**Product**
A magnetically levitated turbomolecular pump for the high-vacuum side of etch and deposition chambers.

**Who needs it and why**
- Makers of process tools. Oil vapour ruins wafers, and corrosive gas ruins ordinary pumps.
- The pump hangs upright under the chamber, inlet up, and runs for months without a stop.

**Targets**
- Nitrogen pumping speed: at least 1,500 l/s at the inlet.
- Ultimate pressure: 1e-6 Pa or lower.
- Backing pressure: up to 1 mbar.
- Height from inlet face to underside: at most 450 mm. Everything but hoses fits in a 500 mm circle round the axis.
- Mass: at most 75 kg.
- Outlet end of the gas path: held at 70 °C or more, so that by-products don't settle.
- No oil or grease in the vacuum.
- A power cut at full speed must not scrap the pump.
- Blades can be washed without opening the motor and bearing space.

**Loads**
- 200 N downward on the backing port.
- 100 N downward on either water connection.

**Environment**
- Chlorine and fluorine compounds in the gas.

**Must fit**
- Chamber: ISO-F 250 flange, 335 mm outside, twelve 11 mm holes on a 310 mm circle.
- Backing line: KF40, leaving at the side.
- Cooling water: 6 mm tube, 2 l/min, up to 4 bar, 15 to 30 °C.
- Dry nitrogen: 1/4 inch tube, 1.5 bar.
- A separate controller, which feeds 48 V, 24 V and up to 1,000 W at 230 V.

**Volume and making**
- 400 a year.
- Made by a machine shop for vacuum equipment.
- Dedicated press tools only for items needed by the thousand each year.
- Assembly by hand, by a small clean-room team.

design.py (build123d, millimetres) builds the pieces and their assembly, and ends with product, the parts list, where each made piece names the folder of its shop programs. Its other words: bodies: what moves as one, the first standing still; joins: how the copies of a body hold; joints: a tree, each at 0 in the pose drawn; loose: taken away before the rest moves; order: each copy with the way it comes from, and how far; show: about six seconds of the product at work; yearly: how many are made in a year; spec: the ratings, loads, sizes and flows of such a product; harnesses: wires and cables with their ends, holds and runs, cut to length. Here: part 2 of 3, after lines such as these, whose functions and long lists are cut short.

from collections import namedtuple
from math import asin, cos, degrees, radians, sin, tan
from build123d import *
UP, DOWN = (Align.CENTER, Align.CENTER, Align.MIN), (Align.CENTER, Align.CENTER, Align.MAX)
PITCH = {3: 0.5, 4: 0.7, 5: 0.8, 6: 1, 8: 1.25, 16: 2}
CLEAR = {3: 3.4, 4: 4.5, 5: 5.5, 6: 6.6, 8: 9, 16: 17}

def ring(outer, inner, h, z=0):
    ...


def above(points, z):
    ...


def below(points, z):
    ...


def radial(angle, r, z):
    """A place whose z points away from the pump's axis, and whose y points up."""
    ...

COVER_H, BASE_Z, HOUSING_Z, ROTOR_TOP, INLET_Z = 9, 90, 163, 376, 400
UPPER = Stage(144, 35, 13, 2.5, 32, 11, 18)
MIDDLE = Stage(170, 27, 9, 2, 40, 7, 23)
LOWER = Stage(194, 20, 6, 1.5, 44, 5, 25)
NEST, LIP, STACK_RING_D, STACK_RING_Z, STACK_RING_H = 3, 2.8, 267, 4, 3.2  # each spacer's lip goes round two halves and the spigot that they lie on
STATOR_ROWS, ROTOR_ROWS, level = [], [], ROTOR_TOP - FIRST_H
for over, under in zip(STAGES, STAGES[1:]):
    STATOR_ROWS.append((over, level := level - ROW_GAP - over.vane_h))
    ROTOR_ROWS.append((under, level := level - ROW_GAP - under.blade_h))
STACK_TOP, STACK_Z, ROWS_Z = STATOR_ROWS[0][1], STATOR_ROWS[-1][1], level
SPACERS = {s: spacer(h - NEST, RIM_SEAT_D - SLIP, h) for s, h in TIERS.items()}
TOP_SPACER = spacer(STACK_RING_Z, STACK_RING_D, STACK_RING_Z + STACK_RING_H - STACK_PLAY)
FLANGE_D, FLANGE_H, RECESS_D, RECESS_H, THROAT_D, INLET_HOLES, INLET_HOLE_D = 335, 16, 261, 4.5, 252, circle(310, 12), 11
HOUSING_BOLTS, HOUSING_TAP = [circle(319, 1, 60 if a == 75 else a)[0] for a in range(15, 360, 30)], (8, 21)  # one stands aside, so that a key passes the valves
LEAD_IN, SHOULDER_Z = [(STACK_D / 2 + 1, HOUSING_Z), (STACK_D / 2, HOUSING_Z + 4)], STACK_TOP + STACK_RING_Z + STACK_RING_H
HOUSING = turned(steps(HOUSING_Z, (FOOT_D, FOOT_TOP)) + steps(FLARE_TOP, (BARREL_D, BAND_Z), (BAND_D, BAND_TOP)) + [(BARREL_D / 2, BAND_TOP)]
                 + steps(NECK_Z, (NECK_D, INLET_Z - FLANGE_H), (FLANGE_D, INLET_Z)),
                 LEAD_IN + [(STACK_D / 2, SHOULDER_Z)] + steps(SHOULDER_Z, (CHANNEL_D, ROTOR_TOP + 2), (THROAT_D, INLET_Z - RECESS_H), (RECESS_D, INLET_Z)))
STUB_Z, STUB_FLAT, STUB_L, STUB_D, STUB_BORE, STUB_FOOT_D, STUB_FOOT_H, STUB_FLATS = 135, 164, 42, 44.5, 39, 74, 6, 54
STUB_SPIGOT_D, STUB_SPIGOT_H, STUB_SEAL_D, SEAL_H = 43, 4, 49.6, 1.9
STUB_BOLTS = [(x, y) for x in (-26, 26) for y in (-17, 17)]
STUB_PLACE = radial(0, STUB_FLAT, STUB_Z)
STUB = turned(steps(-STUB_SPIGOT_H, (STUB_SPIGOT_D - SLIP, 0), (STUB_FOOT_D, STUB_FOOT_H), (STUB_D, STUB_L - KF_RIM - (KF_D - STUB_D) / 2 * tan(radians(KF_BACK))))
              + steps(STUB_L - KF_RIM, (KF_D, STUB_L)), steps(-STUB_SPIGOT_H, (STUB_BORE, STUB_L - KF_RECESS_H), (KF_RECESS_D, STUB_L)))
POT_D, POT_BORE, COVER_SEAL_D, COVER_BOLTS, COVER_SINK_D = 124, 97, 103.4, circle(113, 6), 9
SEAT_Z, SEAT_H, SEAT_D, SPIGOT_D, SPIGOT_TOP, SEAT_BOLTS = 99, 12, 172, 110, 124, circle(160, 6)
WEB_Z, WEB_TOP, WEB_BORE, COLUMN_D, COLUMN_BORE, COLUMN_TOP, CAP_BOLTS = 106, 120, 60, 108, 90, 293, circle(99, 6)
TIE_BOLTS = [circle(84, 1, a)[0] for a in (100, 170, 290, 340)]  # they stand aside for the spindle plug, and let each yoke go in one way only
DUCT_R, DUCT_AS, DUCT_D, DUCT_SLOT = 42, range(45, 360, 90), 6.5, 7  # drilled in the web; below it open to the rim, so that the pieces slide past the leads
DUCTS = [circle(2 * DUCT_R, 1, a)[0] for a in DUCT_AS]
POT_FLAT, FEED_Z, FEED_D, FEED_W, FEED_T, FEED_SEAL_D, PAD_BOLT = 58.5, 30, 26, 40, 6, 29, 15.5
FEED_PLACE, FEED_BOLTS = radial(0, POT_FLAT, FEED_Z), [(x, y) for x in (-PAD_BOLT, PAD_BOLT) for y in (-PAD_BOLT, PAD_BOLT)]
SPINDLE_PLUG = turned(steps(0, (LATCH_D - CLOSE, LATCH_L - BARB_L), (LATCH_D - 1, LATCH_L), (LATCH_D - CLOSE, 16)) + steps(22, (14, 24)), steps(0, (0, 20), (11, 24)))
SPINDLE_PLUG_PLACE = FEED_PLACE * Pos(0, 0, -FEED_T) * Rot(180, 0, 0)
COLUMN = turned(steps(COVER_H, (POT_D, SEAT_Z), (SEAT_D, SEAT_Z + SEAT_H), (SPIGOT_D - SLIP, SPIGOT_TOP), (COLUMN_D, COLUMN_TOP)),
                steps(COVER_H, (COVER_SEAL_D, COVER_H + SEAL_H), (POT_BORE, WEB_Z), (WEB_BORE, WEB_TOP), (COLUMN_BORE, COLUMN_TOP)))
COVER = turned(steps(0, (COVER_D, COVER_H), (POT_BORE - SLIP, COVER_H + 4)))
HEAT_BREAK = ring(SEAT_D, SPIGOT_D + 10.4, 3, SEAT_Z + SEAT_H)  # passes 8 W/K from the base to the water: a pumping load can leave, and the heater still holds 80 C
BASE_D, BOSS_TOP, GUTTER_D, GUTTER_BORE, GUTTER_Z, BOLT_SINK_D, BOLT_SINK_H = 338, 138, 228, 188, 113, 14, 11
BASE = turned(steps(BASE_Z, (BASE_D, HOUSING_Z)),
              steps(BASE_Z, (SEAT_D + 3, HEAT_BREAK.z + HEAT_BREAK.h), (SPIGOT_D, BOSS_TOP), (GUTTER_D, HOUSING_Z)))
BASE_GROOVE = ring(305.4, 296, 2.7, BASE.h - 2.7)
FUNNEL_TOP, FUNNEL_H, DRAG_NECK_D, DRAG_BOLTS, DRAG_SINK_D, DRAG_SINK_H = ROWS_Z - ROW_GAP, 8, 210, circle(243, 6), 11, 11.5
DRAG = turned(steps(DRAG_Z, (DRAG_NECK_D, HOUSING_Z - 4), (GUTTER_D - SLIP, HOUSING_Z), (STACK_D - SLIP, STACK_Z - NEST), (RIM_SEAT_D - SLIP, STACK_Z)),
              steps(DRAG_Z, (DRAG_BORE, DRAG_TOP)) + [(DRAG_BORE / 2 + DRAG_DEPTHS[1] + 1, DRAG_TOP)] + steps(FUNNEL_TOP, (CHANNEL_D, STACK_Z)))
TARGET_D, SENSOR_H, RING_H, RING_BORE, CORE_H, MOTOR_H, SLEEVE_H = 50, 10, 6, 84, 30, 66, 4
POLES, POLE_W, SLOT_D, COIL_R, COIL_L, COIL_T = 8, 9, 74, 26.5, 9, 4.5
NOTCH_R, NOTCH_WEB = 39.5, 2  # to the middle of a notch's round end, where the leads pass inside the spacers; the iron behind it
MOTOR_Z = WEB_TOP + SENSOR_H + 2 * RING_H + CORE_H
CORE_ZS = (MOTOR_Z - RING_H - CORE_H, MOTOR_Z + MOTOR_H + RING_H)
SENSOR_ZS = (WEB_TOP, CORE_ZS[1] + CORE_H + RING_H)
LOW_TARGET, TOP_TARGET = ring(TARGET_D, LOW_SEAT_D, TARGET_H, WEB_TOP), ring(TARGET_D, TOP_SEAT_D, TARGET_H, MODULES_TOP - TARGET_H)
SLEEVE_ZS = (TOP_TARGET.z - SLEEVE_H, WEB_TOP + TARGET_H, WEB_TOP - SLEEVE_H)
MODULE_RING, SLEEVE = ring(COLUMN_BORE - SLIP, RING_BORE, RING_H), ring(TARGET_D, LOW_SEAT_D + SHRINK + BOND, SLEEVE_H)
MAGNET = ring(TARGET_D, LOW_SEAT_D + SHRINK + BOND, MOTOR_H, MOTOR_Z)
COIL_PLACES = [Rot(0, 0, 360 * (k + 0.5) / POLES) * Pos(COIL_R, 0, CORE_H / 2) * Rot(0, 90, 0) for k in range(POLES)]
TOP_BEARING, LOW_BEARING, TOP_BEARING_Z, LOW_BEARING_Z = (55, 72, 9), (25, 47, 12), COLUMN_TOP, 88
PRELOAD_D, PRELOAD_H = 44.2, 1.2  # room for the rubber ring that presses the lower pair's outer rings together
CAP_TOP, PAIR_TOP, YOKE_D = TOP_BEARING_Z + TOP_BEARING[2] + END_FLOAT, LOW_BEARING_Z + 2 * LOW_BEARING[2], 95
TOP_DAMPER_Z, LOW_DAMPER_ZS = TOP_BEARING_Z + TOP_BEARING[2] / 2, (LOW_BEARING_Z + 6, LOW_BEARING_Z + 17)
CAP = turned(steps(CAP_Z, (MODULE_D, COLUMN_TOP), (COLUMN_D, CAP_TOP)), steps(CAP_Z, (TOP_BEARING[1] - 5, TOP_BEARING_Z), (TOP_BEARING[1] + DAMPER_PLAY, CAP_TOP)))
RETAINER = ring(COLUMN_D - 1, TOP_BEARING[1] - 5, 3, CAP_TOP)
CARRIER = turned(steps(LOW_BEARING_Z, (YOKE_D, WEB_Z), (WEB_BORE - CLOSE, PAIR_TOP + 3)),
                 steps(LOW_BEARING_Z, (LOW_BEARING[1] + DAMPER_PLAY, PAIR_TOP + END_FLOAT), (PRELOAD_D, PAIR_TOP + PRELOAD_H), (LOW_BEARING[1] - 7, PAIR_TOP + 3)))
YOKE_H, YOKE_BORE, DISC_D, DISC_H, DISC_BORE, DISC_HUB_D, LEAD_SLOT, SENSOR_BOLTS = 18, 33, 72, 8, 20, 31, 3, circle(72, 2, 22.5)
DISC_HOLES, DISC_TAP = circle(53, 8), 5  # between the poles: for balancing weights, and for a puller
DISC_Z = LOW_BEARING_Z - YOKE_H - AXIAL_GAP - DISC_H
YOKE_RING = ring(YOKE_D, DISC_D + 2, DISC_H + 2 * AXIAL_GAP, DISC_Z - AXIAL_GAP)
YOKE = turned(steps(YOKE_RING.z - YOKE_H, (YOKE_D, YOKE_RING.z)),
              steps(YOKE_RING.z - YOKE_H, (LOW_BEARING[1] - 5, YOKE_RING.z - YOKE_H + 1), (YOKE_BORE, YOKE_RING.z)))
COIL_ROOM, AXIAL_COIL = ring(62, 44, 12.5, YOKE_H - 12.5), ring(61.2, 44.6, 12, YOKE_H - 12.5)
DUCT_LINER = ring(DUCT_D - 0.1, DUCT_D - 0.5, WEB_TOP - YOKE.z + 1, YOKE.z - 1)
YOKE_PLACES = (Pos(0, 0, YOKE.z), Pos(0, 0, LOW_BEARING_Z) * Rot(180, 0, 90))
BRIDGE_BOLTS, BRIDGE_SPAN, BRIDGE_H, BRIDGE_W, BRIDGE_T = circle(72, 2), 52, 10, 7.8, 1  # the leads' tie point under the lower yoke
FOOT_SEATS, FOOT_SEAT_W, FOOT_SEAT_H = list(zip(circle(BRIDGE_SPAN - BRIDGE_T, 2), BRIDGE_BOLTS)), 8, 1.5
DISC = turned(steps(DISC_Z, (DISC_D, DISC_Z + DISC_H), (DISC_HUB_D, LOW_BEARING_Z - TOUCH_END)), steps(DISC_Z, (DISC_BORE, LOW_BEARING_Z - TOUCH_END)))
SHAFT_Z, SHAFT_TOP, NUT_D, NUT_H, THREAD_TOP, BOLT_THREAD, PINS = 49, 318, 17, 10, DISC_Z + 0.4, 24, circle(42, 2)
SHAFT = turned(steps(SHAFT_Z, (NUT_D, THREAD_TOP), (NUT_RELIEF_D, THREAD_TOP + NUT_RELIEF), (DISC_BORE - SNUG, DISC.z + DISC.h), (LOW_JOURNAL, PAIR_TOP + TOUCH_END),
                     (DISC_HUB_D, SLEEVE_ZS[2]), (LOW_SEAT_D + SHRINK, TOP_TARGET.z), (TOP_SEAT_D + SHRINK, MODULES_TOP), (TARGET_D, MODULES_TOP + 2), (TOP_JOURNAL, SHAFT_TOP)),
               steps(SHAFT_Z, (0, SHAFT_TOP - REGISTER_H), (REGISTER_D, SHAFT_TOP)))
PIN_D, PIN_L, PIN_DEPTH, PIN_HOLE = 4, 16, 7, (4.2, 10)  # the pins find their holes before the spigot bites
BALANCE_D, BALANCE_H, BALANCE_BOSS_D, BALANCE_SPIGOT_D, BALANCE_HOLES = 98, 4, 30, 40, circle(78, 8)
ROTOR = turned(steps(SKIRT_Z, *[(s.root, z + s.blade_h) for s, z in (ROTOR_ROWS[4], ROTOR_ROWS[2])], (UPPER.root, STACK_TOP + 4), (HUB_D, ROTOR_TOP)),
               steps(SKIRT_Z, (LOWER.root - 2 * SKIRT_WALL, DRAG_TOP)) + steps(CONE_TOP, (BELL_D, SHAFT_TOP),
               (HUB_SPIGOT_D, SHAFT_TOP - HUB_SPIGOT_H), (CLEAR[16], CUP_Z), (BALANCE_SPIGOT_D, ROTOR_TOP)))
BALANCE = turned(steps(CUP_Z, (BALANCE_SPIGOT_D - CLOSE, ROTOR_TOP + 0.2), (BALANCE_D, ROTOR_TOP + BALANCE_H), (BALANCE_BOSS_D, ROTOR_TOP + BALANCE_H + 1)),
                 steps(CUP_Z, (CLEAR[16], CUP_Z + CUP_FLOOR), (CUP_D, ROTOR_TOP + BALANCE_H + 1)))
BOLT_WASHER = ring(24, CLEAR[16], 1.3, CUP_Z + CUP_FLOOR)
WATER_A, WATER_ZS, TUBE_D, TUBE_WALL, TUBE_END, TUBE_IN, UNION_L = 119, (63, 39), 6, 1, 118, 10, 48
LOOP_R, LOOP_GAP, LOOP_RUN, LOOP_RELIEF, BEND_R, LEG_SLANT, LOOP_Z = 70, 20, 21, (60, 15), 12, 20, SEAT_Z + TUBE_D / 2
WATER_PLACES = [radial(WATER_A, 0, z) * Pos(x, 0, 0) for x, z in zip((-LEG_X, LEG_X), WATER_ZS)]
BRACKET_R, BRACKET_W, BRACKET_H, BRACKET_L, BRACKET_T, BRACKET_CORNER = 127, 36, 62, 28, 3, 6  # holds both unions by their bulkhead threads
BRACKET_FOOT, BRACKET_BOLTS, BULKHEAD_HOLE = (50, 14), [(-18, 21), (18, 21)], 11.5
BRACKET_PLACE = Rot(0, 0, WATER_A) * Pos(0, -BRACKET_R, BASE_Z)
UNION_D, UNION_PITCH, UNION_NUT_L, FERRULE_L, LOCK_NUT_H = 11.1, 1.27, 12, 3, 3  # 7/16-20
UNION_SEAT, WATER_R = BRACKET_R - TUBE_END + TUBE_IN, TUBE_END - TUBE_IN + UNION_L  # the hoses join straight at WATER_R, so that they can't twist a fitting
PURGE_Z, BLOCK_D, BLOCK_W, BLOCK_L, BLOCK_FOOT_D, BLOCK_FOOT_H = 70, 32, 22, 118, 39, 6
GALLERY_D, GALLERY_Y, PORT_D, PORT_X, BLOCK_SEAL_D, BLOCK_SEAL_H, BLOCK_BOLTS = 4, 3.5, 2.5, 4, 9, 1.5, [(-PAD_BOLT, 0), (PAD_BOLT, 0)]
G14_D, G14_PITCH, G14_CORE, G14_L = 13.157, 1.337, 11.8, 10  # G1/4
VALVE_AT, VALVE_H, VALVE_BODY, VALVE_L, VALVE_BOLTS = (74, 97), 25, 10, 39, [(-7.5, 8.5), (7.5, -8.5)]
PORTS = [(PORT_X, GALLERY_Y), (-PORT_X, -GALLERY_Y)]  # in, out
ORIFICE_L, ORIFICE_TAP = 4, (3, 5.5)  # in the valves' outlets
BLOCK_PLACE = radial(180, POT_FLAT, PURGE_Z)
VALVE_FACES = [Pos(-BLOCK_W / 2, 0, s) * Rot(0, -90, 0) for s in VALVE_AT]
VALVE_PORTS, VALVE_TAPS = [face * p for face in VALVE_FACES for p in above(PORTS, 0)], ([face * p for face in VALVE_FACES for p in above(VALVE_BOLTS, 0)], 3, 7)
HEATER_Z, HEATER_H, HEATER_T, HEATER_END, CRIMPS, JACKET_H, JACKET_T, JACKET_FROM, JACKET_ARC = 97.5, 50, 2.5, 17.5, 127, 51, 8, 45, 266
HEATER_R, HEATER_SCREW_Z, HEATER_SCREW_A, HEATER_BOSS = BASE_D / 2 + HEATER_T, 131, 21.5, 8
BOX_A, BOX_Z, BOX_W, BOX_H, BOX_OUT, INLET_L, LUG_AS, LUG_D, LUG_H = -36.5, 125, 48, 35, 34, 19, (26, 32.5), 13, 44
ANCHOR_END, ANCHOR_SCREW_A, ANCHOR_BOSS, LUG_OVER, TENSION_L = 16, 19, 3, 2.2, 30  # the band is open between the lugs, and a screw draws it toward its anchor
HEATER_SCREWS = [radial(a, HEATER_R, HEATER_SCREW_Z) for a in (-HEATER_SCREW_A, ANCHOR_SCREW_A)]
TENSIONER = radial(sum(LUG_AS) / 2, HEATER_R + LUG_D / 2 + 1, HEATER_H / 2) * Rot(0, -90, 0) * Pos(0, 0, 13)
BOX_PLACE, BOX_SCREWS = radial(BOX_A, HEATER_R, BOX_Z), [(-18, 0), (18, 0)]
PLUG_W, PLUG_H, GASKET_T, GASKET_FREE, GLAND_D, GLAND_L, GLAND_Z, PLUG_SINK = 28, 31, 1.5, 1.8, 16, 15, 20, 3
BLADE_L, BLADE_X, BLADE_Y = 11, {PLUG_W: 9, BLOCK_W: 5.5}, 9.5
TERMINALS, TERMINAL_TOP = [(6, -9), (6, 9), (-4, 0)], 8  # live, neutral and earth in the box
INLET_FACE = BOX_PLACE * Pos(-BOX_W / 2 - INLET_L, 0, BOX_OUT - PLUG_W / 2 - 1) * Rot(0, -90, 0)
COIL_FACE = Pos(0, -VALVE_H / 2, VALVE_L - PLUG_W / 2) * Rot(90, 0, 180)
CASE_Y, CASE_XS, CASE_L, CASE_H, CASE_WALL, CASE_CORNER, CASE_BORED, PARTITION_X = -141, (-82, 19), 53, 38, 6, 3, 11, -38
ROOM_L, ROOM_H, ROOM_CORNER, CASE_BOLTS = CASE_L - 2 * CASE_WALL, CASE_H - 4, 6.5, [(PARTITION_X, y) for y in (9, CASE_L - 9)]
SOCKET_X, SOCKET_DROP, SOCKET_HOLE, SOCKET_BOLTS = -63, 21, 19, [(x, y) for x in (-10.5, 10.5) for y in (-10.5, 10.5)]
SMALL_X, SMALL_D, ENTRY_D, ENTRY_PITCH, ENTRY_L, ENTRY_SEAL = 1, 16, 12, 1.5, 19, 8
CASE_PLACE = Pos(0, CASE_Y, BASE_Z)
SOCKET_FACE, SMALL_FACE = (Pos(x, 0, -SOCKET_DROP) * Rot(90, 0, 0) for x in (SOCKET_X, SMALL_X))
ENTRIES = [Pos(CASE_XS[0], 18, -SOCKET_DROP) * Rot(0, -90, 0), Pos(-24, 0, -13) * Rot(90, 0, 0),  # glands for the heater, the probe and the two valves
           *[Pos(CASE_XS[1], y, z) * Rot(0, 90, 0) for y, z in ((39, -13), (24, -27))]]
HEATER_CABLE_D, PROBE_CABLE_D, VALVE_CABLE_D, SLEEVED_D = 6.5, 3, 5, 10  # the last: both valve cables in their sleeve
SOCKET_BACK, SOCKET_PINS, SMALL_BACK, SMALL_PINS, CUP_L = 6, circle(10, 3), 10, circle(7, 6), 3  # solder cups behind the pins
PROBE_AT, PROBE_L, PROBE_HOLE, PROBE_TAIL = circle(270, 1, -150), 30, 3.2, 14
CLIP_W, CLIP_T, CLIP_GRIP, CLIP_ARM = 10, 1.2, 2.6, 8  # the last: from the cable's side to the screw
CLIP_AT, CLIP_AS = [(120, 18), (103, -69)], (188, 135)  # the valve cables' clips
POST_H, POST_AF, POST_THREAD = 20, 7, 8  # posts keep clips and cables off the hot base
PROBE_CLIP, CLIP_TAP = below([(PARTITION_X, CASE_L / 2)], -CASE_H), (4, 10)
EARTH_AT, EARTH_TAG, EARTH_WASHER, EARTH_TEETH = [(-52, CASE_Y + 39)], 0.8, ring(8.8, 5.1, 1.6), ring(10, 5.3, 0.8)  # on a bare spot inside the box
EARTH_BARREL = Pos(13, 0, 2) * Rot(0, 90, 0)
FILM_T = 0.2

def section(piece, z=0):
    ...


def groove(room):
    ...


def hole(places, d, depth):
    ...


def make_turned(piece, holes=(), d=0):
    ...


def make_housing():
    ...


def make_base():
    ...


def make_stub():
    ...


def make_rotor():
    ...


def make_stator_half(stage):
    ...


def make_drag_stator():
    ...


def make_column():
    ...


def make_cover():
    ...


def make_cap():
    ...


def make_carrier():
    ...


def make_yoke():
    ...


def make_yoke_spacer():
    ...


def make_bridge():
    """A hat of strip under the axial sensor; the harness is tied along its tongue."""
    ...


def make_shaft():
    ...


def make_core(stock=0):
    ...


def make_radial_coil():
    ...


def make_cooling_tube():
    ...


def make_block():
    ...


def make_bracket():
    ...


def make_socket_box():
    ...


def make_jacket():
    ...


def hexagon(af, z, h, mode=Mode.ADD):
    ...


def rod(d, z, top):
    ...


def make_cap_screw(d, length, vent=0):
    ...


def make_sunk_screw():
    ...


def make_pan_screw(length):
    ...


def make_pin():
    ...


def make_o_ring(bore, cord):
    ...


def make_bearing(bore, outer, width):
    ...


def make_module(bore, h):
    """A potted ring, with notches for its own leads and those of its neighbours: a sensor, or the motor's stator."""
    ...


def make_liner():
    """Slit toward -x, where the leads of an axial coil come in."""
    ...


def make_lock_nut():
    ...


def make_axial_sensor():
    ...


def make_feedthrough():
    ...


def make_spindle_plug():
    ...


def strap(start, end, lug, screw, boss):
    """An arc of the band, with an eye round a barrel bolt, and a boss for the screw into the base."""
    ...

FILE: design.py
def make_heater_anchor():
    with BuildPart() as part:
        add(strap(ANCHOR_END, LUG_AS[0] + LUG_OVER, LUG_AS[0], HEATER_SCREWS[1], ANCHOR_BOSS))
        hole([TENSIONER], CLEAR[5], LUG_D)
        hole([TENSIONER * Pos(0, 0, 5)], 9.5, 5)
    return part.part


def make_heater():
    box = Pos(0, 0, -HEATER_Z) * BOX_PLACE
    with BuildPart() as part:
        add(strap(LUG_AS[1] - LUG_OVER, 360 - HEATER_END, LUG_AS[1], HEATER_SCREWS[0], HEATER_BOSS))
        hole([TENSIONER], 5, TENSION_L + 2)
        with Locations((0, 0, HEATER_H)), PolarLocations(HEATER_R, CRIMPS, LUG_AS[1] - 86, 354 - HEATER_END - LUG_AS[1], endpoint=True):
            Box(8, 1.2, 1.5, align=DOWN, mode=Mode.SUBTRACT)  # the crimped edge
        saddle = section(ring(2 * HEATER_R + 2, 2 * HEATER_R - 1, BOX_H - 3), BOX_Z - HEATER_Z - BOX_H / 2 + 1.5)
        revolve(saddle.rotate(Axis.Z, BOX_A - 102), Axis.Z, 24.5)
        hole([radial(BOX_A + 11, HEATER_R + 1.2, BOX_Z - HEATER_Z + z) for z in (-9, 9)], 4.5, 0.7)  # spot welds
        with BuildSketch(Plane(box).offset(-2)):
            RectangleRounded(BOX_W, BOX_H, 0.5)
        extrude(amount=BOX_OUT + 2)
        hole([box * p for p in above(BOX_SCREWS, BOX_OUT)], 3, 8)  # box and lid are one
        with Locations(box * Pos(0, 0, 1)):
            Box(BOX_W - 20, BOX_H - 2, BOX_OUT - 2, align=UP, mode=Mode.SUBTRACT)
            with Locations(*TERMINALS):
                Cylinder(2, TERMINAL_TOP - 1, align=UP)
        hole([Pos(0, 0, -HEATER_Z) * INLET_FACE * Pos(0, 0, -INLET_L)], 11, 11)
    return part.part


def blades(width, face=Pos(), mode=Mode.ADD):
    """Two poles and earth, or the slots for them."""
    with Locations(*[face * p for p in above([(-BLADE_X[width], 0), (BLADE_X[width], 0)], 0)], face * Pos(0, BLADE_Y) * Rot(0, 0, 90)):
        with Locations((0, 0, -GASKET_T)):
            Box(0.8, 6, BLADE_L + GASKET_T, align=UP, mode=mode)


def make_heater_inlet():
    with BuildPart() as part:
        with BuildSketch():
            RectangleRounded(PLUG_W, PLUG_W, 2.5)
        extrude(amount=-INLET_L)
        hole([Pos()], 3, 10)
        blades(PLUG_W)
    return part.part


def make_gasket(width):
    with BuildPart() as part:
        with BuildSketch(Plane.XY.offset(-GASKET_T)):
            RectangleRounded(width, PLUG_W, 2.5)
            Circle(CLEAR[3] / 2, mode=Mode.SUBTRACT)
        extrude(amount=GASKET_FREE)
        blades(width, mode=Mode.SUBTRACT)
    return part.part


def make_plug(width):
    with BuildPart() as part:
        with BuildSketch():
            RectangleRounded(width, PLUG_W, 2.5)
        extrude(amount=PLUG_H)
        fillet(part.edges().group_by(Axis.Z)[-1], 1.5)
        with BuildSketch(*[Plane.XY.offset(z) for z in range(11, 28, 4)]):  # grip ribs
            Rectangle(width + 2, PLUG_W + 2)
            RectangleRounded(width - 0.8, PLUG_W - 0.8, 2.1, mode=Mode.SUBTRACT)
        extrude(amount=0.8, mode=Mode.SUBTRACT)
        gland = Pos(0, -PLUG_W / 2, GLAND_Z) * Rot(90, 0, 0)
        with Locations(gland):
            rod(GLAND_D, -1, GLAND_L - 5)
            hexagon(GLAND_D, GLAND_L - 5, 5)
        hole([gland * Pos(0, 0, GLAND_L)], 9, 6)
        hole([Pos(0, 0, PLUG_H)], CLEAR[3], PLUG_H)
        hole([Pos(0, 0, PLUG_H)], 7, PLUG_SINK)
        blades(width, mode=Mode.SUBTRACT)
    return part.part


def make_valve_body():
    with BuildPart() as part:
        Box(BLOCK_W, VALVE_H, VALVE_BODY, align=UP)
        hole(below(VALVE_BOLTS, 0), CLEAR[3], VALVE_BODY)
        hole(below(PORTS, 0), PORT_D, 5)
        hole(below(PORTS, 0), 5.2, 0.75)
    return part.part


def make_valve_coil():
    with BuildPart() as part:
        with BuildSketch(Plane.XY.offset(VALVE_BODY)):
            RectangleRounded(BLOCK_W, VALVE_H, 1)
        extrude(amount=VALVE_L - VALVE_BODY)
        with Locations(*above([(x, -y) for x, y in VALVE_BOLTS], VALVE_L)):  # the sealed screws of the coil
            Cylinder(2.6, 2, align=UP)
        rod(7, VALVE_L, VALVE_L + 0.8)
        hole(above(VALVE_BOLTS, VALVE_L), CLEAR[3], VALVE_L)
        hole([COIL_FACE], 3, 8)
        blades(BLOCK_W, COIL_FACE)
    return part.part


def make_orifice():
    with BuildPart() as part:
        rod(3, -ORIFICE_L, 0)
        hexagon(1.5, -2, 2, Mode.SUBTRACT)
        hole([Pos()], 1, ORIFICE_L)  # the ruby with the fine hole is left out
    return part.part


def make_gas_inlet():
    with BuildPart() as part:
        rod(G14_D, -8, 0)
        rod(19, 0, 4)
        hexagon(17, 4, 7)
        rod(11.1, 11, 24)  # 7/16-20, for the nut of a 1/4 inch tube
        groove(ring(17.2, 13.2, 1.15))
        hole([Pos(0, 0, 24)], 4.8, 32)
        hole([Pos(0, 0, 24)], 6.4, 8)
    return part.part


def make_union():
    with BuildPart() as part:
        rod(UNION_D, FERRULE_L, UNION_L)
        hexagon(14, UNION_SEAT, 12)
        hexagon(14, UNION_L - UNION_NUT_L, UNION_NUT_L)
        hole([Pos(0, 0, UNION_L)], TUBE_D - 2 * TUBE_WALL, UNION_L)
        hole([Pos(0, 0, UNION_L), Rot(180, 0, 0)], TUBE_D, TUBE_IN)
    return part.part


def make_union_nut(h, thread):
    with BuildPart() as part:
        hexagon(14, 0, h)
        hole([Pos(0, 0, h)], UNION_D, thread)
        hole([Pos(0, 0, h)], TUBE_D + 0.2, h)
    return part.part


def make_water_plug():
    """Shuts a union until a hose takes its place."""
    with BuildPart() as part:
        rod(TUBE_D, -TUBE_IN, 0)
        rod(9, 0, 4)
    return part.part


def make_socket():
    with BuildPart() as part:
        with BuildSketch():
            RectangleRounded(28, 28, 3)
        extrude(amount=2.5)
        rod(SOCKET_HOLE - 0.4, -SOCKET_BACK, 0)
        rod(20, 2.5, 16)
        rod(23, 16, 29)
        hole([Pos(0, 0, 29)], 19, 11)
        with Locations((0, 0, 29)), PolarLocations(11, 3, 90):  # notches
            Box(8, 5, 2, align=DOWN, mode=Mode.SUBTRACT)
        with Locations(*above(SOCKET_PINS, 18)):
            Cylinder(0.8, 8, align=UP)
        with Locations(*above(SOCKET_PINS, -SOCKET_BACK)):
            Cylinder(1.3, CUP_L, align=DOWN)
        hole(above(SOCKET_BOLTS, 2.5), CLEAR[3], 2.5)
    return part.part


def make_small_socket():
    with BuildPart() as part:
        rod(SMALL_D, -SMALL_BACK, 0)
        hexagon(19, 0, 3)
        rod(18, 3, 12)
        hole([Pos(0, 0, 12)], 14, 9)
        with Locations(*above(SMALL_PINS, 3)):
            Cylinder(0.6, 6, align=UP)
        with Locations(*above(SMALL_PINS, -SMALL_BACK)):
            Cylinder(0.8, CUP_L, align=DOWN)
    return part.part


def make_gland(cable):
    """Tightened, with its seal closed on the cable."""
    with BuildPart() as part:
        rod(ENTRY_D, -CASE_WALL, 6)
        hexagon(14, 0, 4.6)
        hexagon(14, 5.6, 6.6)
        rod(13.4, 12, ENTRY_L)
        fillet(part.edges().sort_by(Axis.Z)[-1], 2.5)
        hole([Pos(0, 0, ENTRY_L)], cable, ENTRY_SEAL)
        hole([Pos(0, 0, ENTRY_L - ENTRY_SEAL)], 7, ENTRY_L + CASE_WALL)
    return part.part


def make_probe():
    with BuildPart() as part:
        rod(3, -PROBE_L, 0)
        rod(8, -8, 0)
        hexagon(10, 0, 4)
        rod(4.4, 4, PROBE_TAIL)
    return part.part


def make_earth_lug():
    with BuildPart() as part:
        with BuildSketch():
            SlotCenterPoint((2, 0), (0, 0), 8.5)
        extrude(amount=EARTH_TAG)
        with Locations(EARTH_BARREL):
            rod(4, -7, 0)
        hole([Pos(0, 0, EARTH_TAG)], 5.3, EARTH_TAG)
        hole([EARTH_BARREL], 2.3, 5)
    return part.part


def make_post():
    with BuildPart() as part:
        hexagon(POST_AF, 0, POST_H)
        rod(4, -POST_THREAD, 0)
        hole([Pos(0, 0, POST_H)], *CLIP_TAP)
    return part.part


def make_clip(d):
    """The cable runs along y; the screw is at +x."""
    loop, bend, centre, leg, tip = (d + CLIP_T) / 2, 1 + CLIP_T / 2, d / 2 + CLIP_T, CLIP_GRIP - CLIP_T / 2, (d + CLIP_W) / 2 + CLIP_ARM
    fall = asin((centre - leg - bend) / (loop + bend))
    knee = (loop + bend) * cos(fall)
    with BuildPart() as part:
        with BuildLine(Plane.XZ) as path:
            Line((tip, CLIP_T / 2), (0, CLIP_T / 2))
            CenterArc((0, centre), loop, -90, -270 - degrees(fall))
            CenterArc((knee, leg + bend), bend, 180 - degrees(fall), 90 + degrees(fall))
            Line((knee, leg), (tip, leg))
        with BuildSketch(Plane((tip, 0, CLIP_T / 2), x_dir=(0, 1, 0), z_dir=(-1, 0, 0))):
            Rectangle(CLIP_W, CLIP_T)
        sweep(path=path.line)
        hole([Pos(d / 2 + CLIP_ARM, 0, CLIP_GRIP)], 4.4, CLIP_GRIP)
        fillet(part.edges().filter_by(Axis.Z).group_by(Axis.X)[-1], 0.4 * CLIP_W)
    return part.part


def make_film():
    with BuildPart() as part:
        rod(FLANGE_D + 4 * FILM_T, -FLANGE_H, FILM_T)
        hole([Pos()], FLANGE_D + 2 * FILM_T, FLANGE_H)
    return part.part


def level_of(piece):
    return Pos(0, 0, piece.z)


VALVE_PLACES = [BLOCK_PLACE * face for face in VALVE_FACES]
PLUG_PLACES = [face * Pos(0, 0, GASKET_T) for face in [INLET_FACE] + [valve * COIL_FACE for valve in VALVE_PLACES]]
CLIP_SEATS = [p * Rot(0, 0, -a) for p, a in zip(below(CLIP_AT, BASE_Z - POST_H), CLIP_AS)] + [CASE_PLACE * PROBE_CLIP[0]]
CLIP_PLACES = [p * Pos(-d / 2 - CLIP_ARM, 0) for p, d in zip(CLIP_SEATS, (SLEEVED_D, SLEEVED_D, PROBE_CABLE_D))]
EARTH_PLACE = below(EARTH_AT, BASE_Z - EARTH_TEETH.h)[0] * Rot(0, 0, 90)
SOCKET_PLACE, SMALL_PLACE, ENTRY_PLACES = CASE_PLACE * SOCKET_FACE, CASE_PLACE * SMALL_FACE, [CASE_PLACE * p for p in ENTRIES]

if __name__ == "__main__":
    halves, spacers = ({s: make(s) for s in SPACERS} for make in (make_stator_half, lambda s: make_turned(SPACERS[s])))
    radial_coil, core, module_ring, sleeve, yoke = make_radial_coil(), make_core(), make_turned(MODULE_RING), make_turned(SLEEVE), make_yoke()
    m4x12, m5x12, m8x80, m3x6, m3x8, m3x35, m3x45 = make_cap_screw(4, 12), make_cap_screw(5, 12), make_cap_screw(8, 80), *map(make_pan_screw, (6, 8, 35, 45))
    assembly = Compound(children=[
        level_of(BASE) * make_base(),  # Base-1
        level_of(HOUSING) * make_housing(),  # Housing-1
        level_of(COLUMN) * make_column(),  # Column-1
        level_of(COVER) * make_cover(),  # Bottom cover-1
        level_of(HEAT_BREAK) * make_turned(HEAT_BREAK, SEAT_BOLTS, CLEAR[6]),  # Heat break-1
        level_of(DRAG) * make_drag_stator(),  # Drag stator-1
        STUB_PLACE * level_of(STUB) * make_stub(),  # Foreline stub-1
        *[Location((0, 0, z), a) * halves[s] for s, z in STATOR_ROWS if s == UPPER for a in (0, 180)],  # Upper stator half
        *[Location((0, 0, z), a) * halves[s] for s, z in STATOR_ROWS if s == MIDDLE for a in (0, 180)],  # Middle stator half
        *[Location((0, 0, z), a) * halves[s] for s, z in STATOR_ROWS if s == LOWER for a in (0, 180)],  # Lower stator half
        Pos(0, 0, STACK_TOP + TOP_SPACER.z) * make_turned(TOP_SPACER),  # Top spacer-1
        *[Pos(0, 0, z + SPACERS[s].z) * spacers[s] for s, z in STATOR_ROWS[1:] if s == UPPER],  # Upper spacer
        *[Pos(0, 0, z + SPACERS[s].z) * spacers[s] for s, z in STATOR_ROWS if s == MIDDLE],  # Middle spacer
        *[Pos(0, 0, z + SPACERS[s].z) * spacers[s] for s, z in STATOR_ROWS if s == LOWER],  # Lower spacer
        level_of(ROTOR) * make_rotor(),  # Rotor-1
        level_of(BALANCE) * make_turned(BALANCE, BALANCE_HOLES, CLEAR[6]),  # Balance disc-1
        level_of(BOLT_WASHER) * make_turned(BOLT_WASHER),  # Rotor lock washer-1
        Pos(0, 0, BOLT_WASHER.z + BOLT_WASHER.h) * make_cap_screw(16, 80, 3),  # Rotor bolt-1
        level_of(SHAFT) * make_shaft(),  # Shaft-1
        *[p * make_pin() for p in above(PINS, SHAFT_TOP - PIN_DEPTH)],  # Drive pin
        level_of(TOP_TARGET) * make_turned(TOP_TARGET),  # Upper bearing target-1
        level_of(LOW_TARGET) * make_turned(LOW_TARGET),  # Lower bearing target-1
        *[Pos(0, 0, z) * sleeve for z in SLEEVE_ZS],  # Shaft sleeve
        level_of(MAGNET) * make_turned(MAGNET),  # Motor magnet-1
        level_of(DISC) * make_turned(DISC, DISC_HOLES, DISC_TAP),  # Thrust disc-1
        Pos(0, 0, DISC_Z - NUT_H) * make_lock_nut(),  # Shaft nut-1
        Pos(0, 0, MOTOR_Z) * make_module(TARGET_D + 2, MOTOR_H),  # Motor stator-1
        *[Pos(0, 0, z) * make_module(TARGET_D + 1, SENSOR_H) for z in SENSOR_ZS],  # Radial sensor

        *[Pos(0, 0, z) * core for z in CORE_ZS],  # Radial core
        *[Pos(0, 0, z) * p * radial_coil for z in CORE_ZS for p in COIL_PLACES],  # Radial coil
        *[Pos(0, 0, z + dz) * module_ring for z in CORE_ZS for dz in (-RING_H, CORE_H)],  # Column spacer
        level_of(CAP) * make_cap(),  # Column cap-1
        level_of(RETAINER) * make_turned(RETAINER, CAP_BOLTS, CLEAR[4]),  # Bearing retainer-1
        Pos(0, 0, TOP_BEARING_Z) * make_bearing(*TOP_BEARING),  # Upper touchdown bearing-1
        Pos(0, 0, TOP_DAMPER_Z) * make_o_ring(TOP_BEARING[1], 2),  # Upper damper ring-1
        level_of(CARRIER) * make_carrier(),  # Bearing carrier-1
        *[Pos(0, 0, LOW_BEARING_Z + k * LOW_BEARING[2]) * make_bearing(*LOW_BEARING) for k in (0, 1)],  # Lower touchdown bearing
        *[Pos(0, 0, z) * make_o_ring(LOW_BEARING[1], 2) for z in LOW_DAMPER_ZS],  # Lower damper ring
        Pos(0, 0, PAIR_TOP + PRELOAD_H / 2) * make_o_ring(41, 1.5),  # Preload ring-1
        *[p * yoke for p in YOKE_PLACES],  # Axial yoke
        *[p * level_of(AXIAL_COIL) * make_turned(AXIAL_COIL) for p in YOKE_PLACES],  # Axial coil
        level_of(YOKE_RING) * make_yoke_spacer(),  # Yoke spacer-1
        *[level_of(DUCT_LINER) * p * make_liner() for p in PolarLocations(DUCT_R, len(DUCTS), DUCT_AS[0])],  # Duct liner
        level_of(YOKE) * make_axial_sensor(),  # Axial sensor-1
        Pos(0, 0, YOKE.z + FOOT_SEAT_H) * make_bridge(),  # Lead bridge-1
        FEED_PLACE * make_feedthrough(),  # Feedthrough-1
        SPINDLE_PLUG_PLACE * make_spindle_plug(),  # Spindle plug-1
        Location((0, 0, LOOP_Z), WATER_A) * make_cooling_tube(),  # Cooling tube-1
        *[p * Pos(0, 0, TUBE_END - TUBE_IN) * make_union() for p in WATER_PLACES],  # Water union
        *[p * Pos(0, 0, TUBE_END - TUBE_IN) * make_union_nut(UNION_NUT_L, UNION_NUT_L - FERRULE_L) for p in WATER_PLACES],  # Union nut
        *[p * Pos(0, 0, BRACKET_R - BRACKET_T - LOCK_NUT_H) * make_union_nut(LOCK_NUT_H, LOCK_NUT_H) for p in WATER_PLACES],  # Bulkhead nut
        BRACKET_PLACE * make_bracket(),  # Water bracket-1
        *[p * Pos(0, 0, WATER_R) * make_water_plug() for p in WATER_PLACES],  # Water plug
        BLOCK_PLACE * make_block(),  # Purge block-1
        BLOCK_PLACE * Pos(0, 0, BLOCK_L) * make_gas_inlet(),  # Gas inlet-1
        *[p * make_valve_body() for p in VALVE_PLACES],  # Valve body
        BLOCK_PLACE * VALVE_PORTS[1] * make_orifice(),  # Purge orifice-1
        BLOCK_PLACE * VALVE_PORTS[3] * make_orifice(),  # Vent orifice-1
        *[p * make_valve_coil() for p in VALVE_PLACES],  # Valve coil
        *[p * make_gasket(BLOCK_W) for p in PLUG_PLACES[1:]],  # Valve plug gasket
        *[p * make_plug(BLOCK_W) for p in PLUG_PLACES[1:]],  # Valve plug
        Pos(0, 0, HEATER_Z) * make_heater(),  # Band heater-1
        Pos(0, 0, HEATER_Z) * make_heater_anchor(),  # Heater anchor-1
        Pos(0, 0, HEATER_Z) * TENSIONER * make_cap_screw(5, TENSION_L),  # Tension screw-1
        INLET_FACE * make_heater_inlet(),  # Heater inlet-1
        PLUG_PLACES[0] * make_gasket(PLUG_W),  # Heater plug gasket-1
        PLUG_PLACES[0] * make_plug(PLUG_W),  # Heater plug-1
        Location((0, 0, HEATER_Z - 2), JACKET_FROM - 90) * make_jacket(),  # Heater jacket-1
        CASE_PLACE * make_socket_box(),  # Socket box-1
        SOCKET_PLACE * make_socket(),  # Heater socket-1
        SMALL_PLACE * make_small_socket(),  # Valve socket-1
        ENTRY_PLACES[0] * make_gland(HEATER_CABLE_D),  # Cable gland-1
        ENTRY_PLACES[1] * make_gland(PROBE_CABLE_D),  # Probe cable gland-1
        *[p * make_gland(VALVE_CABLE_D) for p in ENTRY_PLACES[2:]],  # Valve cable gland
        below(PROBE_AT, BASE_Z)[0] * make_probe(),  # Temperature probe-1
        below(EARTH_AT, BASE_Z)[0] * make_turned(EARTH_TEETH),  # Earth toothed washer-1
        EARTH_PLACE * make_earth_lug(),  # Earth lug-1
        EARTH_PLACE * Pos(0, 0, EARTH_TAG) * make_turned(EARTH_WASHER),  # Earth lock washer-1
        *[p * make_post() for p in below(CLIP_AT, BASE_Z)],  # Clip post
        *[p * make_clip(SLEEVED_D) for p in CLIP_PLACES[:2]],  # Cable clip
        CLIP_PLACES[2] * make_clip(PROBE_CABLE_D),  # Probe cable clip-1
        Pos(0, 0, INLET_Z) * make_film(),  # Inlet film-1
        Pos(0, 0, HOUSING_Z - BASE_GROOVE.h / 2) * make_o_ring(297, 3.5),  # Housing seal-1
        Pos(0, 0, SHOULDER_Z - STACK_RING_H / 2) * make_o_ring(STACK_RING_D, 4),  # Stack ring-1
        Pos(0, 0, HEAT_BREAK.z + HEAT_BREAK.h / 2) * make_o_ring(SPIGOT_D, 4),  # Column seal-1
        Pos(0, 0, COVER_H + SEAL_H / 2) * make_o_ring(POT_BORE, 2.5),  # Cover seal-1
        STUB_PLACE * Pos(0, 0, -SEAL_H / 2) * make_o_ring(STUB_SPIGOT_D, 2.5),  # Stub seal-1
        FEED_PLACE * Pos(0, 0, SEAL_H / 2) * make_o_ring(FEED_SEAL_D, 2.5),  # Feedthrough seal-1
        BLOCK_PLACE * Pos(0, -GALLERY_Y, BLOCK_SEAL_H / 2) * make_o_ring(5, 2),  # Block seal-1
        BLOCK_PLACE * Pos(0, 0, BLOCK_L + 0.57) * make_o_ring(13.5, 1.5),  # Gas inlet seal-1
        *[valve * p * make_o_ring(3, 1) for valve in VALVE_PLACES for p in above(PORTS, 0.37)],  # Valve seal
        *[p * m8x80 for p in below(HOUSING_BOLTS, BASE_Z + BOLT_SINK_H)],  # Housing screw
        *[p * make_cap_screw(6, 25) for p in below(SEAT_BOLTS, SEAT_Z)],  # Column screw
        *[p * make_cap_screw(6, 50, 1.5) for p in above(DRAG_BOLTS, FUNNEL_TOP - DRAG_SINK_H)],  # Drag stator screw
        *[STUB_PLACE * p * make_cap_screw(6, 16) for p in above(STUB_BOLTS, STUB_FOOT_H)],  # Stub screw
        *[p * make_sunk_screw() for p in below(COVER_BOLTS, 0)],  # Cover screw
        *[p * make_cap_screw(4, 25, 1) for p in above(CAP_BOLTS, CAP_TOP + RETAINER.h)],  # Cap screw
        *[FEED_PLACE * p * m4x12 for p in above(FEED_BOLTS, FEED_T)],  # Feedthrough screw
        *[p * make_cap_screw(5, 75) for p in below(TIE_BOLTS, YOKE.z)],  # Tie screw
        *[p * m3x8 for p in below(SENSOR_BOLTS, YOKE.z - 3)],  # Sensor screw
        *[p * m3x6 for p in below(BRIDGE_BOLTS, YOKE.z + FOOT_SEAT_H - BRIDGE_T)],  # Bridge screw
        *[BLOCK_PLACE * p * m4x12 for p in above(BLOCK_BOLTS, BLOCK_FOOT_H)],  # Block screw
        *[valve * p * m3x45 for valve in VALVE_PLACES for p in above(VALVE_BOLTS, VALVE_L)],  # Valve screw
        *[p * Pos(0, 0, PLUG_H - PLUG_SINK) * m3x35 for p in PLUG_PLACES],  # Plug screw
        HEATER_SCREWS[0] * Pos(0, 0, HEATER_BOSS) * make_cap_screw(5, 20),  # Heater screw-1
        HEATER_SCREWS[1] * Pos(0, 0, ANCHOR_BOSS) * make_cap_screw(5, 16),  # Anchor screw-1
        *[BOX_PLACE * p * m3x6 for p in above(BOX_SCREWS, BOX_OUT)],  # Box screw
        *[SOCKET_PLACE * p * m3x8 for p in above(SOCKET_BOLTS, 2.5)],  # Socket screw
        *[CASE_PLACE * p * make_cap_screw(5, 50) for p in below(CASE_BOLTS, -CASE_H)],  # Socket box screw
        *[BRACKET_PLACE * p * m5x12 for p in below(BRACKET_BOLTS, -BRACKET_T)],  # Bracket screw
        *[p * Pos(0, 0, CLIP_GRIP) * make_cap_screw(4, 10) for p in CLIP_SEATS],  # Clip screw
        EARTH_PLACE * Pos(0, 0, EARTH_TAG + EARTH_WASHER.h) * m5x12,  # Earth screw-1
    ])

AL, STAINLESS, MATT_GREY = "aluminium 6061-T6", "stainless steel 304", "#c6c2c0 anodised"
RISE, FALL = [0, 0, 1], [0, 0, -1]


def made(name, material, finish):
    return {name: {"folder": name.lower().replace(" ", "_"), "material": material, "finish": finish}}


def bought(name, what, material, finish, grams, **more):
    return {name: {"bought": what, "material": material, "finish": finish, "grams": grams, **more}}


def thread(male, d, pitch, z, to, at=(0, 0)):
    return {"male": male, "d": d, "pitch": pitch, "from": [*at, z], "to": [*at, to]}


def tap_in(place, depth, d=3):
    return {"male": False, "d": d, "pitch": PITCH[d], "from": place.position, "to": (place * Pos(0, 0, -depth)).position}


def copies(name, count, first=1):
    return [f"{name}-{k}" for k in range(first, first + count)]


def put(what, way, travel, **more):
    return {"put": what.split(", ") if isinstance(what, str) else what, "from": way, "travel": travel, **more}


def out(place):
    return list((place * Pos(0, 0, 1)).position - place.position)


# Wiring
def aim(at, way, frame=Pos()):
    """A place on a wire, whose z points the way that it runs."""
    return frame * Plane(at, z_dir=way).location


def spot(frame, x=0, y=0, z=0):
    return list((frame * Pos(x, y, z)).position)


def end(on, by, place, **more):
    return {"on": on, "by": by, "at": spot(place), "out": out(place), **more}


def hold(place, **more):
    return {"at": spot(place), "along": out(place), **more}


def terminals(on, by, face, pins):
    """Posts or solder cups that end at a face: each pin's (x, y)."""
    return end(on, by, face * Pos(sum(map(Vector, pins.values()), Vector()) / len(pins)), pins={pin: spot(face, *at) for pin, at in pins.items()})


def harness(name, after, *branches):
    return {"name": name, "after": after, **{key: {k: v for branch in branches for k, v in branch.get(key, {}).items()} for key in ("ends", "holds")},
            **{key: [row for branch in branches for row in branch.get(key, [])] for key in ("runs", "wires", "cables")}}


# In the vacuum: PTFE leads and sleeve, crimped contacts, polyimide tape and ETFE ties
# The motor's phases share one duct, the screened cables the opposite one, and the bearings' leads the two between
WAYS = {name: Rot(0, 0, a) for name, a in zip(("back", "motor", "front", "signal"), DUCT_AS)}
NOTCH_FLOOR, OUTLET_Z, MOUTH_Z = NOTCH_R - DUCT_SLOT / 2, MOTOR_Z + 16, YOKE.z + 2
TRUNK_D, TRUNK_Y, FORK_X, FORK_Y, FORK_Z, LOOP_X = 10, 6, 16, 27, 27.5, 36
TRUNK_Z = YOKE.z + FOOT_SEAT_H - BRIDGE_H - TRUNK_D / 2
LEAD_COLOURS = [("brown", "red"), ("orange", "yellow"), ("green", "blue"), ("violet", "grey"), ("white", "black")]  # no two alike in a duct
SENSOR_CORES = [("EXC_A", "red"), ("EXC_B", "black"), ("X", "white"), ("Y", "yellow")]
SIGNALS = {"upper sensor": (24, 2.2, [(f"UPPER_{net}", colour) for net, colour in SENSOR_CORES]),  # first pin, diameter and cores
           "lower sensor": (28, 2.2, [(f"LOWER_{net}", colour) for net, colour in SENSOR_CORES]),
           "axial sensor": (32, 2, [("AXIAL_A", "red"), ("AXIAL_B", "black")]),
           "hall": (34, 2.6, [("+5V", "red"), ("0V", "black"), ("HALL_A", "white"), ("HALL_B", "yellow"), ("HALL_C", "blue"), ("NTC_A", "brown"), ("NTC_B", "grey")])}
SCREEN_PIN = 41


def coil_leads(net, starts, m, k):
    """The two leads of magnet k in bearing duct m; the last is the axial one."""
    return [[f"{net}_{lead}", start, f"plug.{pin}", f"AWG24 PTFE {colour}", 1.6 if k == 4 else 1]
            for pin, (lead, start, colour) in enumerate(zip("AB", starts, LEAD_COLOURS[k]), 4 + 10 * m + 2 * k)]


def tail(n, k, side, **more):
    """Where a lead is soldered and sleeved to coil k of radial bearing n, at its upper (1) or lower (-1) end."""
    return end(f"Radial coil-{n * POLES + k % POLES + 1}", "solder", Pos(0, 0, CORE_ZS[n] + side * (CORE_H + COIL_T) / 2) * COIL_PLACES[k % POLES] * Pos(0, 0, COIL_L), **more)


def link(n, k):
    """Puts the two coils of a pole pair in series."""
    net = f"{('LOWER', 'UPPER')[n]}_{('XP', 'YP', 'XN', 'YN')[k]}_LINK"
    return harness(f"Coil link {4 * n + k + 1}", f"Radial coil-{(n + 1) * POLES}", {
        "ends": {"a": tail(n, 2 * k, -1), "b": tail(n, 2 * k - 1, -1)}, "wires": [[net, "a.2", "b.2", "AWG24 PTFE white", 1]],
        "runs": [["a", 38, spot(Rot(0, 0, 90 * k), NOTCH_R, 0, CORE_ZS[n] - COIL_T / 2), "b"]]})


def pole_pair(m, n, side):
    """The leads of the pole pair on one side of bearing duct m; they are bonded into the core's notch on the bench, so that no pull reaches the coils."""
    duct, level, axis = ("back", "front")[m], ("lower", "upper")[n], "XY"[side > 0] + "PN"[m]
    way, z, near, pair, fork, bench = WAYS[duct], CORE_ZS[n] + CORE_H, 4 * m + (side > 0), f"{level} {axis}", f"{duct} {level}", f"Radial coil-{(n + 1) * POLES}"
    return {"ends": {f"{pair} a": tail(n, near, 1, after=bench), f"{pair} b": tail(n, near + side, 1, after=bench)},
            "holds": {name: hold(place, by="glue", on=f"Radial core-{n + 1}", after=bench) for name, place in (  # vacuum epoxy, on etched PTFE
                (pair, aim((NOTCH_R + 1, 0, z + 1), (0, -side, 0), way * Rot(0, 0, 45 * side))), (fork, aim((NOTCH_FLOOR + 1.5, 0, z), FALL, way)))},
            "runs": [[f"{pair} a", 21.5, spot(way, NOTCH_R - 1, 6 * side, z + 4), fork], [f"{pair} b", 19, pair, 36, spot(way, NOTCH_R + 1, 6 * side, z + 4), fork]],
            "wires": coil_leads(f"{level.upper()}_{axis}", (f"{pair} a.1", f"{pair} b.1"), m, 2 * n + (side > 0))}


def bearing_duct(m):
    """Down from both radial bearings; an axial coil's leads come in through the liner's slit."""
    duct, coil = ("back", "front")[m], f"axial coil {m + 1}"
    slot = YOKE_PLACES[m] * aim((AXIAL_COIL.outside[0][0], 0, YOKE_H - LEAD_SLOT / 2), (1, 0, 0), WAYS["back"])
    z = slot.position.Z - 7
    return {"ends": {coil: end(f"Axial coil-{m + 1}", "solder", slot, row=[1, -1, 0], pitch=1.2, after=f"Axial coil-{m + 1}")},
            "holds": {f"{duct} axial": hold(aim((DUCT_R, 0, z), FALL, WAYS[duct]))},
            "runs": [[f"{duct} upper", CORE_ZS[1] - CORE_ZS[0] + 0.5, f"{duct} lower", round(CORE_ZS[0] + CORE_H - z + 0.5), f"{duct} axial", round(z - MOUTH_Z, 1), f"{duct} mouth"], [coil, 15, f"{duct} axial"]],
            "wires": coil_leads(("ZN", "ZP")[m], (f"{coil}.1", f"{coil}.2"), m, 4)}


SPINDLE = {  # the loops under the yoke let the plug be drawn, and the yokes come out on their leads
    "ends": {"plug": end("Feedthrough-1", "circular 41", SPINDLE_PLUG_PLACE * Pos(0, 0, SPINDLE_PLUG.h), drawn="Spindle plug-1", fitted_in_place=True),
             **{name: end("Motor stator-1", "lead", aim((NOTCH_FLOOR, 0, OUTLET_Z), (1, 0, -3), WAYS[duct]), after="Motor stator-1") for name, duct in (("motor", "motor"), ("hall", "signal"))},
             **{f"{level} sensor": end(f"Radial sensor-{n + 1}", "lead", aim((NOTCH_FLOOR, 0, SENSOR_ZS[n] + SENSOR_H - 1.5), (2, 0, -3), WAYS["signal"]), after=f"Radial sensor-{n + 1}") for n, level in enumerate(("lower", "upper"))},
             "axial sensor": end("Axial sensor-1", "lead", aim((12, 0, YOKE.z - 1.5), (1, 0, 0), Rot(0, 0, 170)))},
    "holds": {"tie": hold(aim((0, -8, TRUNK_Z), (0, -1, 0)), tie="Lead bridge-1"), "trunk": hold(aim((0, TRUNK_Y, TRUNK_Z), (0, -1, 0))),
              **{name: hold(aim((side * FORK_X, FORK_Y, FORK_Z), (-4 * side, -1, 0))) for name, side in (("left", -1), ("right", 1))},
              **{f"{duct} mouth": hold(aim((DUCT_R, 0, MOUTH_Z), FALL, way), by="tape", on=f"Duct liner-{k}") for k, (duct, way) in enumerate(WAYS.items(), 1)},
              "hall fork": hold(aim((NOTCH_R, 0, MOTOR_Z), FALL, WAYS["signal"])), "sensor fork": hold(aim((DUCT_R, 0, WEB_TOP - 10), FALL, WAYS["signal"]))},
    "runs": [{"via": ["trunk", 14, "tie", 20.5, "plug"], "cover": "white sleeve"}, ["left", 29, "trunk"], ["right", 29, "trunk"], ["back mouth", 26, "right"],
             {"via": ["motor", 143.7, spot(WAYS["motor"], NOTCH_R, 0, CORE_ZS[0]), spot(WAYS["motor"], DUCT_R, 0, WEB_Z), "motor mouth", 26, "left"], "cover": "twisted"},
             ["upper sensor", 118, "hall fork", 62.5, "sensor fork", 65, "signal mouth"], ["hall", 16.5, "hall fork"], ["lower sensor", 20, "sensor fork"], ["axial sensor", 45, [-29, 15, 34], "left"],
             *[{"via": [f"{duct} mouth", 86, [side * (LOOP_X - 3), -13, FORK_Z], [side * LOOP_X, TRUNK_Y, FORK_Z], name], "cover": "ties"} for duct, side, name in (("front", -1, "left"), ("signal", 1, "right"))]],
    "wires": [[phase, f"motor.{k}", f"plug.{k}", f"AWG14 PTFE {colour}", 12] for k, (phase, colour) in enumerate(zip("UVW", ("red", "yellow", "blue")), 1)],
    "cables": [{"kind": f"{len(cores)}x0.08 screened PTFE cable white", "d": d, "from": name, "to": "plug",
                "cores": [[net, f"{k + 1}", f"{pin + k}", colour, 0.05] for k, (net, colour) in enumerate(cores)] + [["SCREEN", "S", f"{SCREEN_PIN}", "screen"]]} for name, (pin, d, cores) in SIGNALS.items()]}

# Outside: the socket box is wired on the bench, with a shrink sleeve on each cup, and goes on with its cables
GLANDS = ["Cable gland-1", "Probe cable gland-1", *copies("Valve cable gland", 2)]
MAINS = [("L", "1", "brown", 3.3), ("N", "2", "blue", 3.3), ("PE", "PE", "green-yellow", 0)]  # net, pin, colour and amps
MAINS_CUPS, SMALL_CUPS = (place * Pos(0, 0, -back - CUP_L) * Rot(180, 0, 0) for place, back in ((SOCKET_PLACE, SOCKET_BACK), (SMALL_PLACE, SMALL_BACK)))


def clip(copy, k, d):
    return hold(aim((0, 0, d / 2 + CLIP_T), (0, 1, 0), CLIP_PLACES[k]), by=copy, after=copy)


def cable_plug(k, on, copy):
    """Screw terminals behind the plug's own gland; the cores have ferrules."""
    return end(on, "screw", aim((0, 6 - PLUG_W / 2 - GLAND_L, GLAND_Z), (0, -1, 0), PLUG_PLACES[k]), drawn=copy, fitted_in_place=True, after=copy)


def box_cable(name, far, k, kind, d, size, cores, cups):
    """From its far end in through gland k, where the jacket ends; the cores go on to their cups."""
    return {"ends": {name: far, f"{name} strip": hold(aim((0, 0, -CASE_WALL), FALL, ENTRY_PLACES[k]), by="strip")},
            "holds": {f"{name} gland": hold(aim((0, 0, ENTRY_L - ENTRY_SEAL / 2), FALL, ENTRY_PLACES[k]), by=GLANDS[k])},
            "runs": [[f"{name} gland", ENTRY_L - ENTRY_SEAL / 2 + CASE_WALL, f"{name} strip"]],
            "wires": [[net, cup, f"{name} strip.{pin}", f"{size} {colour}", amps] for (net, pin, colour, amps), cup in zip(cores, cups)],
            "cables": [{"kind": kind, "d": d, "from": f"{name} strip", "to": name, "cores": [[net, pin, pin, colour, amps] for net, pin, colour, amps in cores]}]}


def small_cups(*pins):
    return terminals("Valve socket-1", "solder", SMALL_CUPS, {f"{pin}": SMALL_PINS[pin - 1] for pin in pins})


HARNESSES = [
    harness("Spindle", "Spindle plug-1", SPINDLE, *[branch for m in (0, 1) for branch in (*[pole_pair(m, n, side) for n in (0, 1) for side in (-1, 1)], bearing_duct(m))]),
    *[link(n, k) for n in (0, 1) for k in range(4)],
    harness("Heater", GLANDS[-1], box_cable("heater", cable_plug(0, "Heater inlet-1", "Heater plug-1"), 0, "3x0.75 silicone cable grey", HEATER_CABLE_D, "0.75 mm2 silicone", MAINS, ("mains.1", "mains.2", "earth.PE")), {
        "ends": {"mains": terminals("Heater socket-1", "solder", MAINS_CUPS, {"1": SOCKET_PINS[1], "2": SOCKET_PINS[2]}), "earth": terminals("Heater socket-1", "solder", MAINS_CUPS, {"PE": SOCKET_PINS[0]}),
                 "lug": end("Earth screw-1", "ring M5", EARTH_PLACE * EARTH_BARREL, drawn="Earth lug-1", after="Earth screw-1")},
        "holds": {"sleeve end": hold(aim((-131, -124, 70), (1, -0.1, -0.15)))},
        "runs": [{"via": ["heater", 54, "sleeve end"], "cover": "shrink"}, ["sleeve end", 34.3, "heater gland"], ["heater strip", 15.5, "mains"],
                 ["heater strip", 29, spot(MAINS_CUPS, 2, 0, 15), "earth"],  # the earth core lets go last
                 ["earth", 95, *[spot(MAINS_CUPS, *at) for at in ((11, 3, 25), (0, 0, 34), (-8, -8, 22), (0, -16, 7))], "lug"]],  # a turn of slack: the lug is screwed on while the box hangs aside
        "wires": [["PE", "earth.PE", "lug.1", "0.75 mm2 silicone green-yellow"]]}),
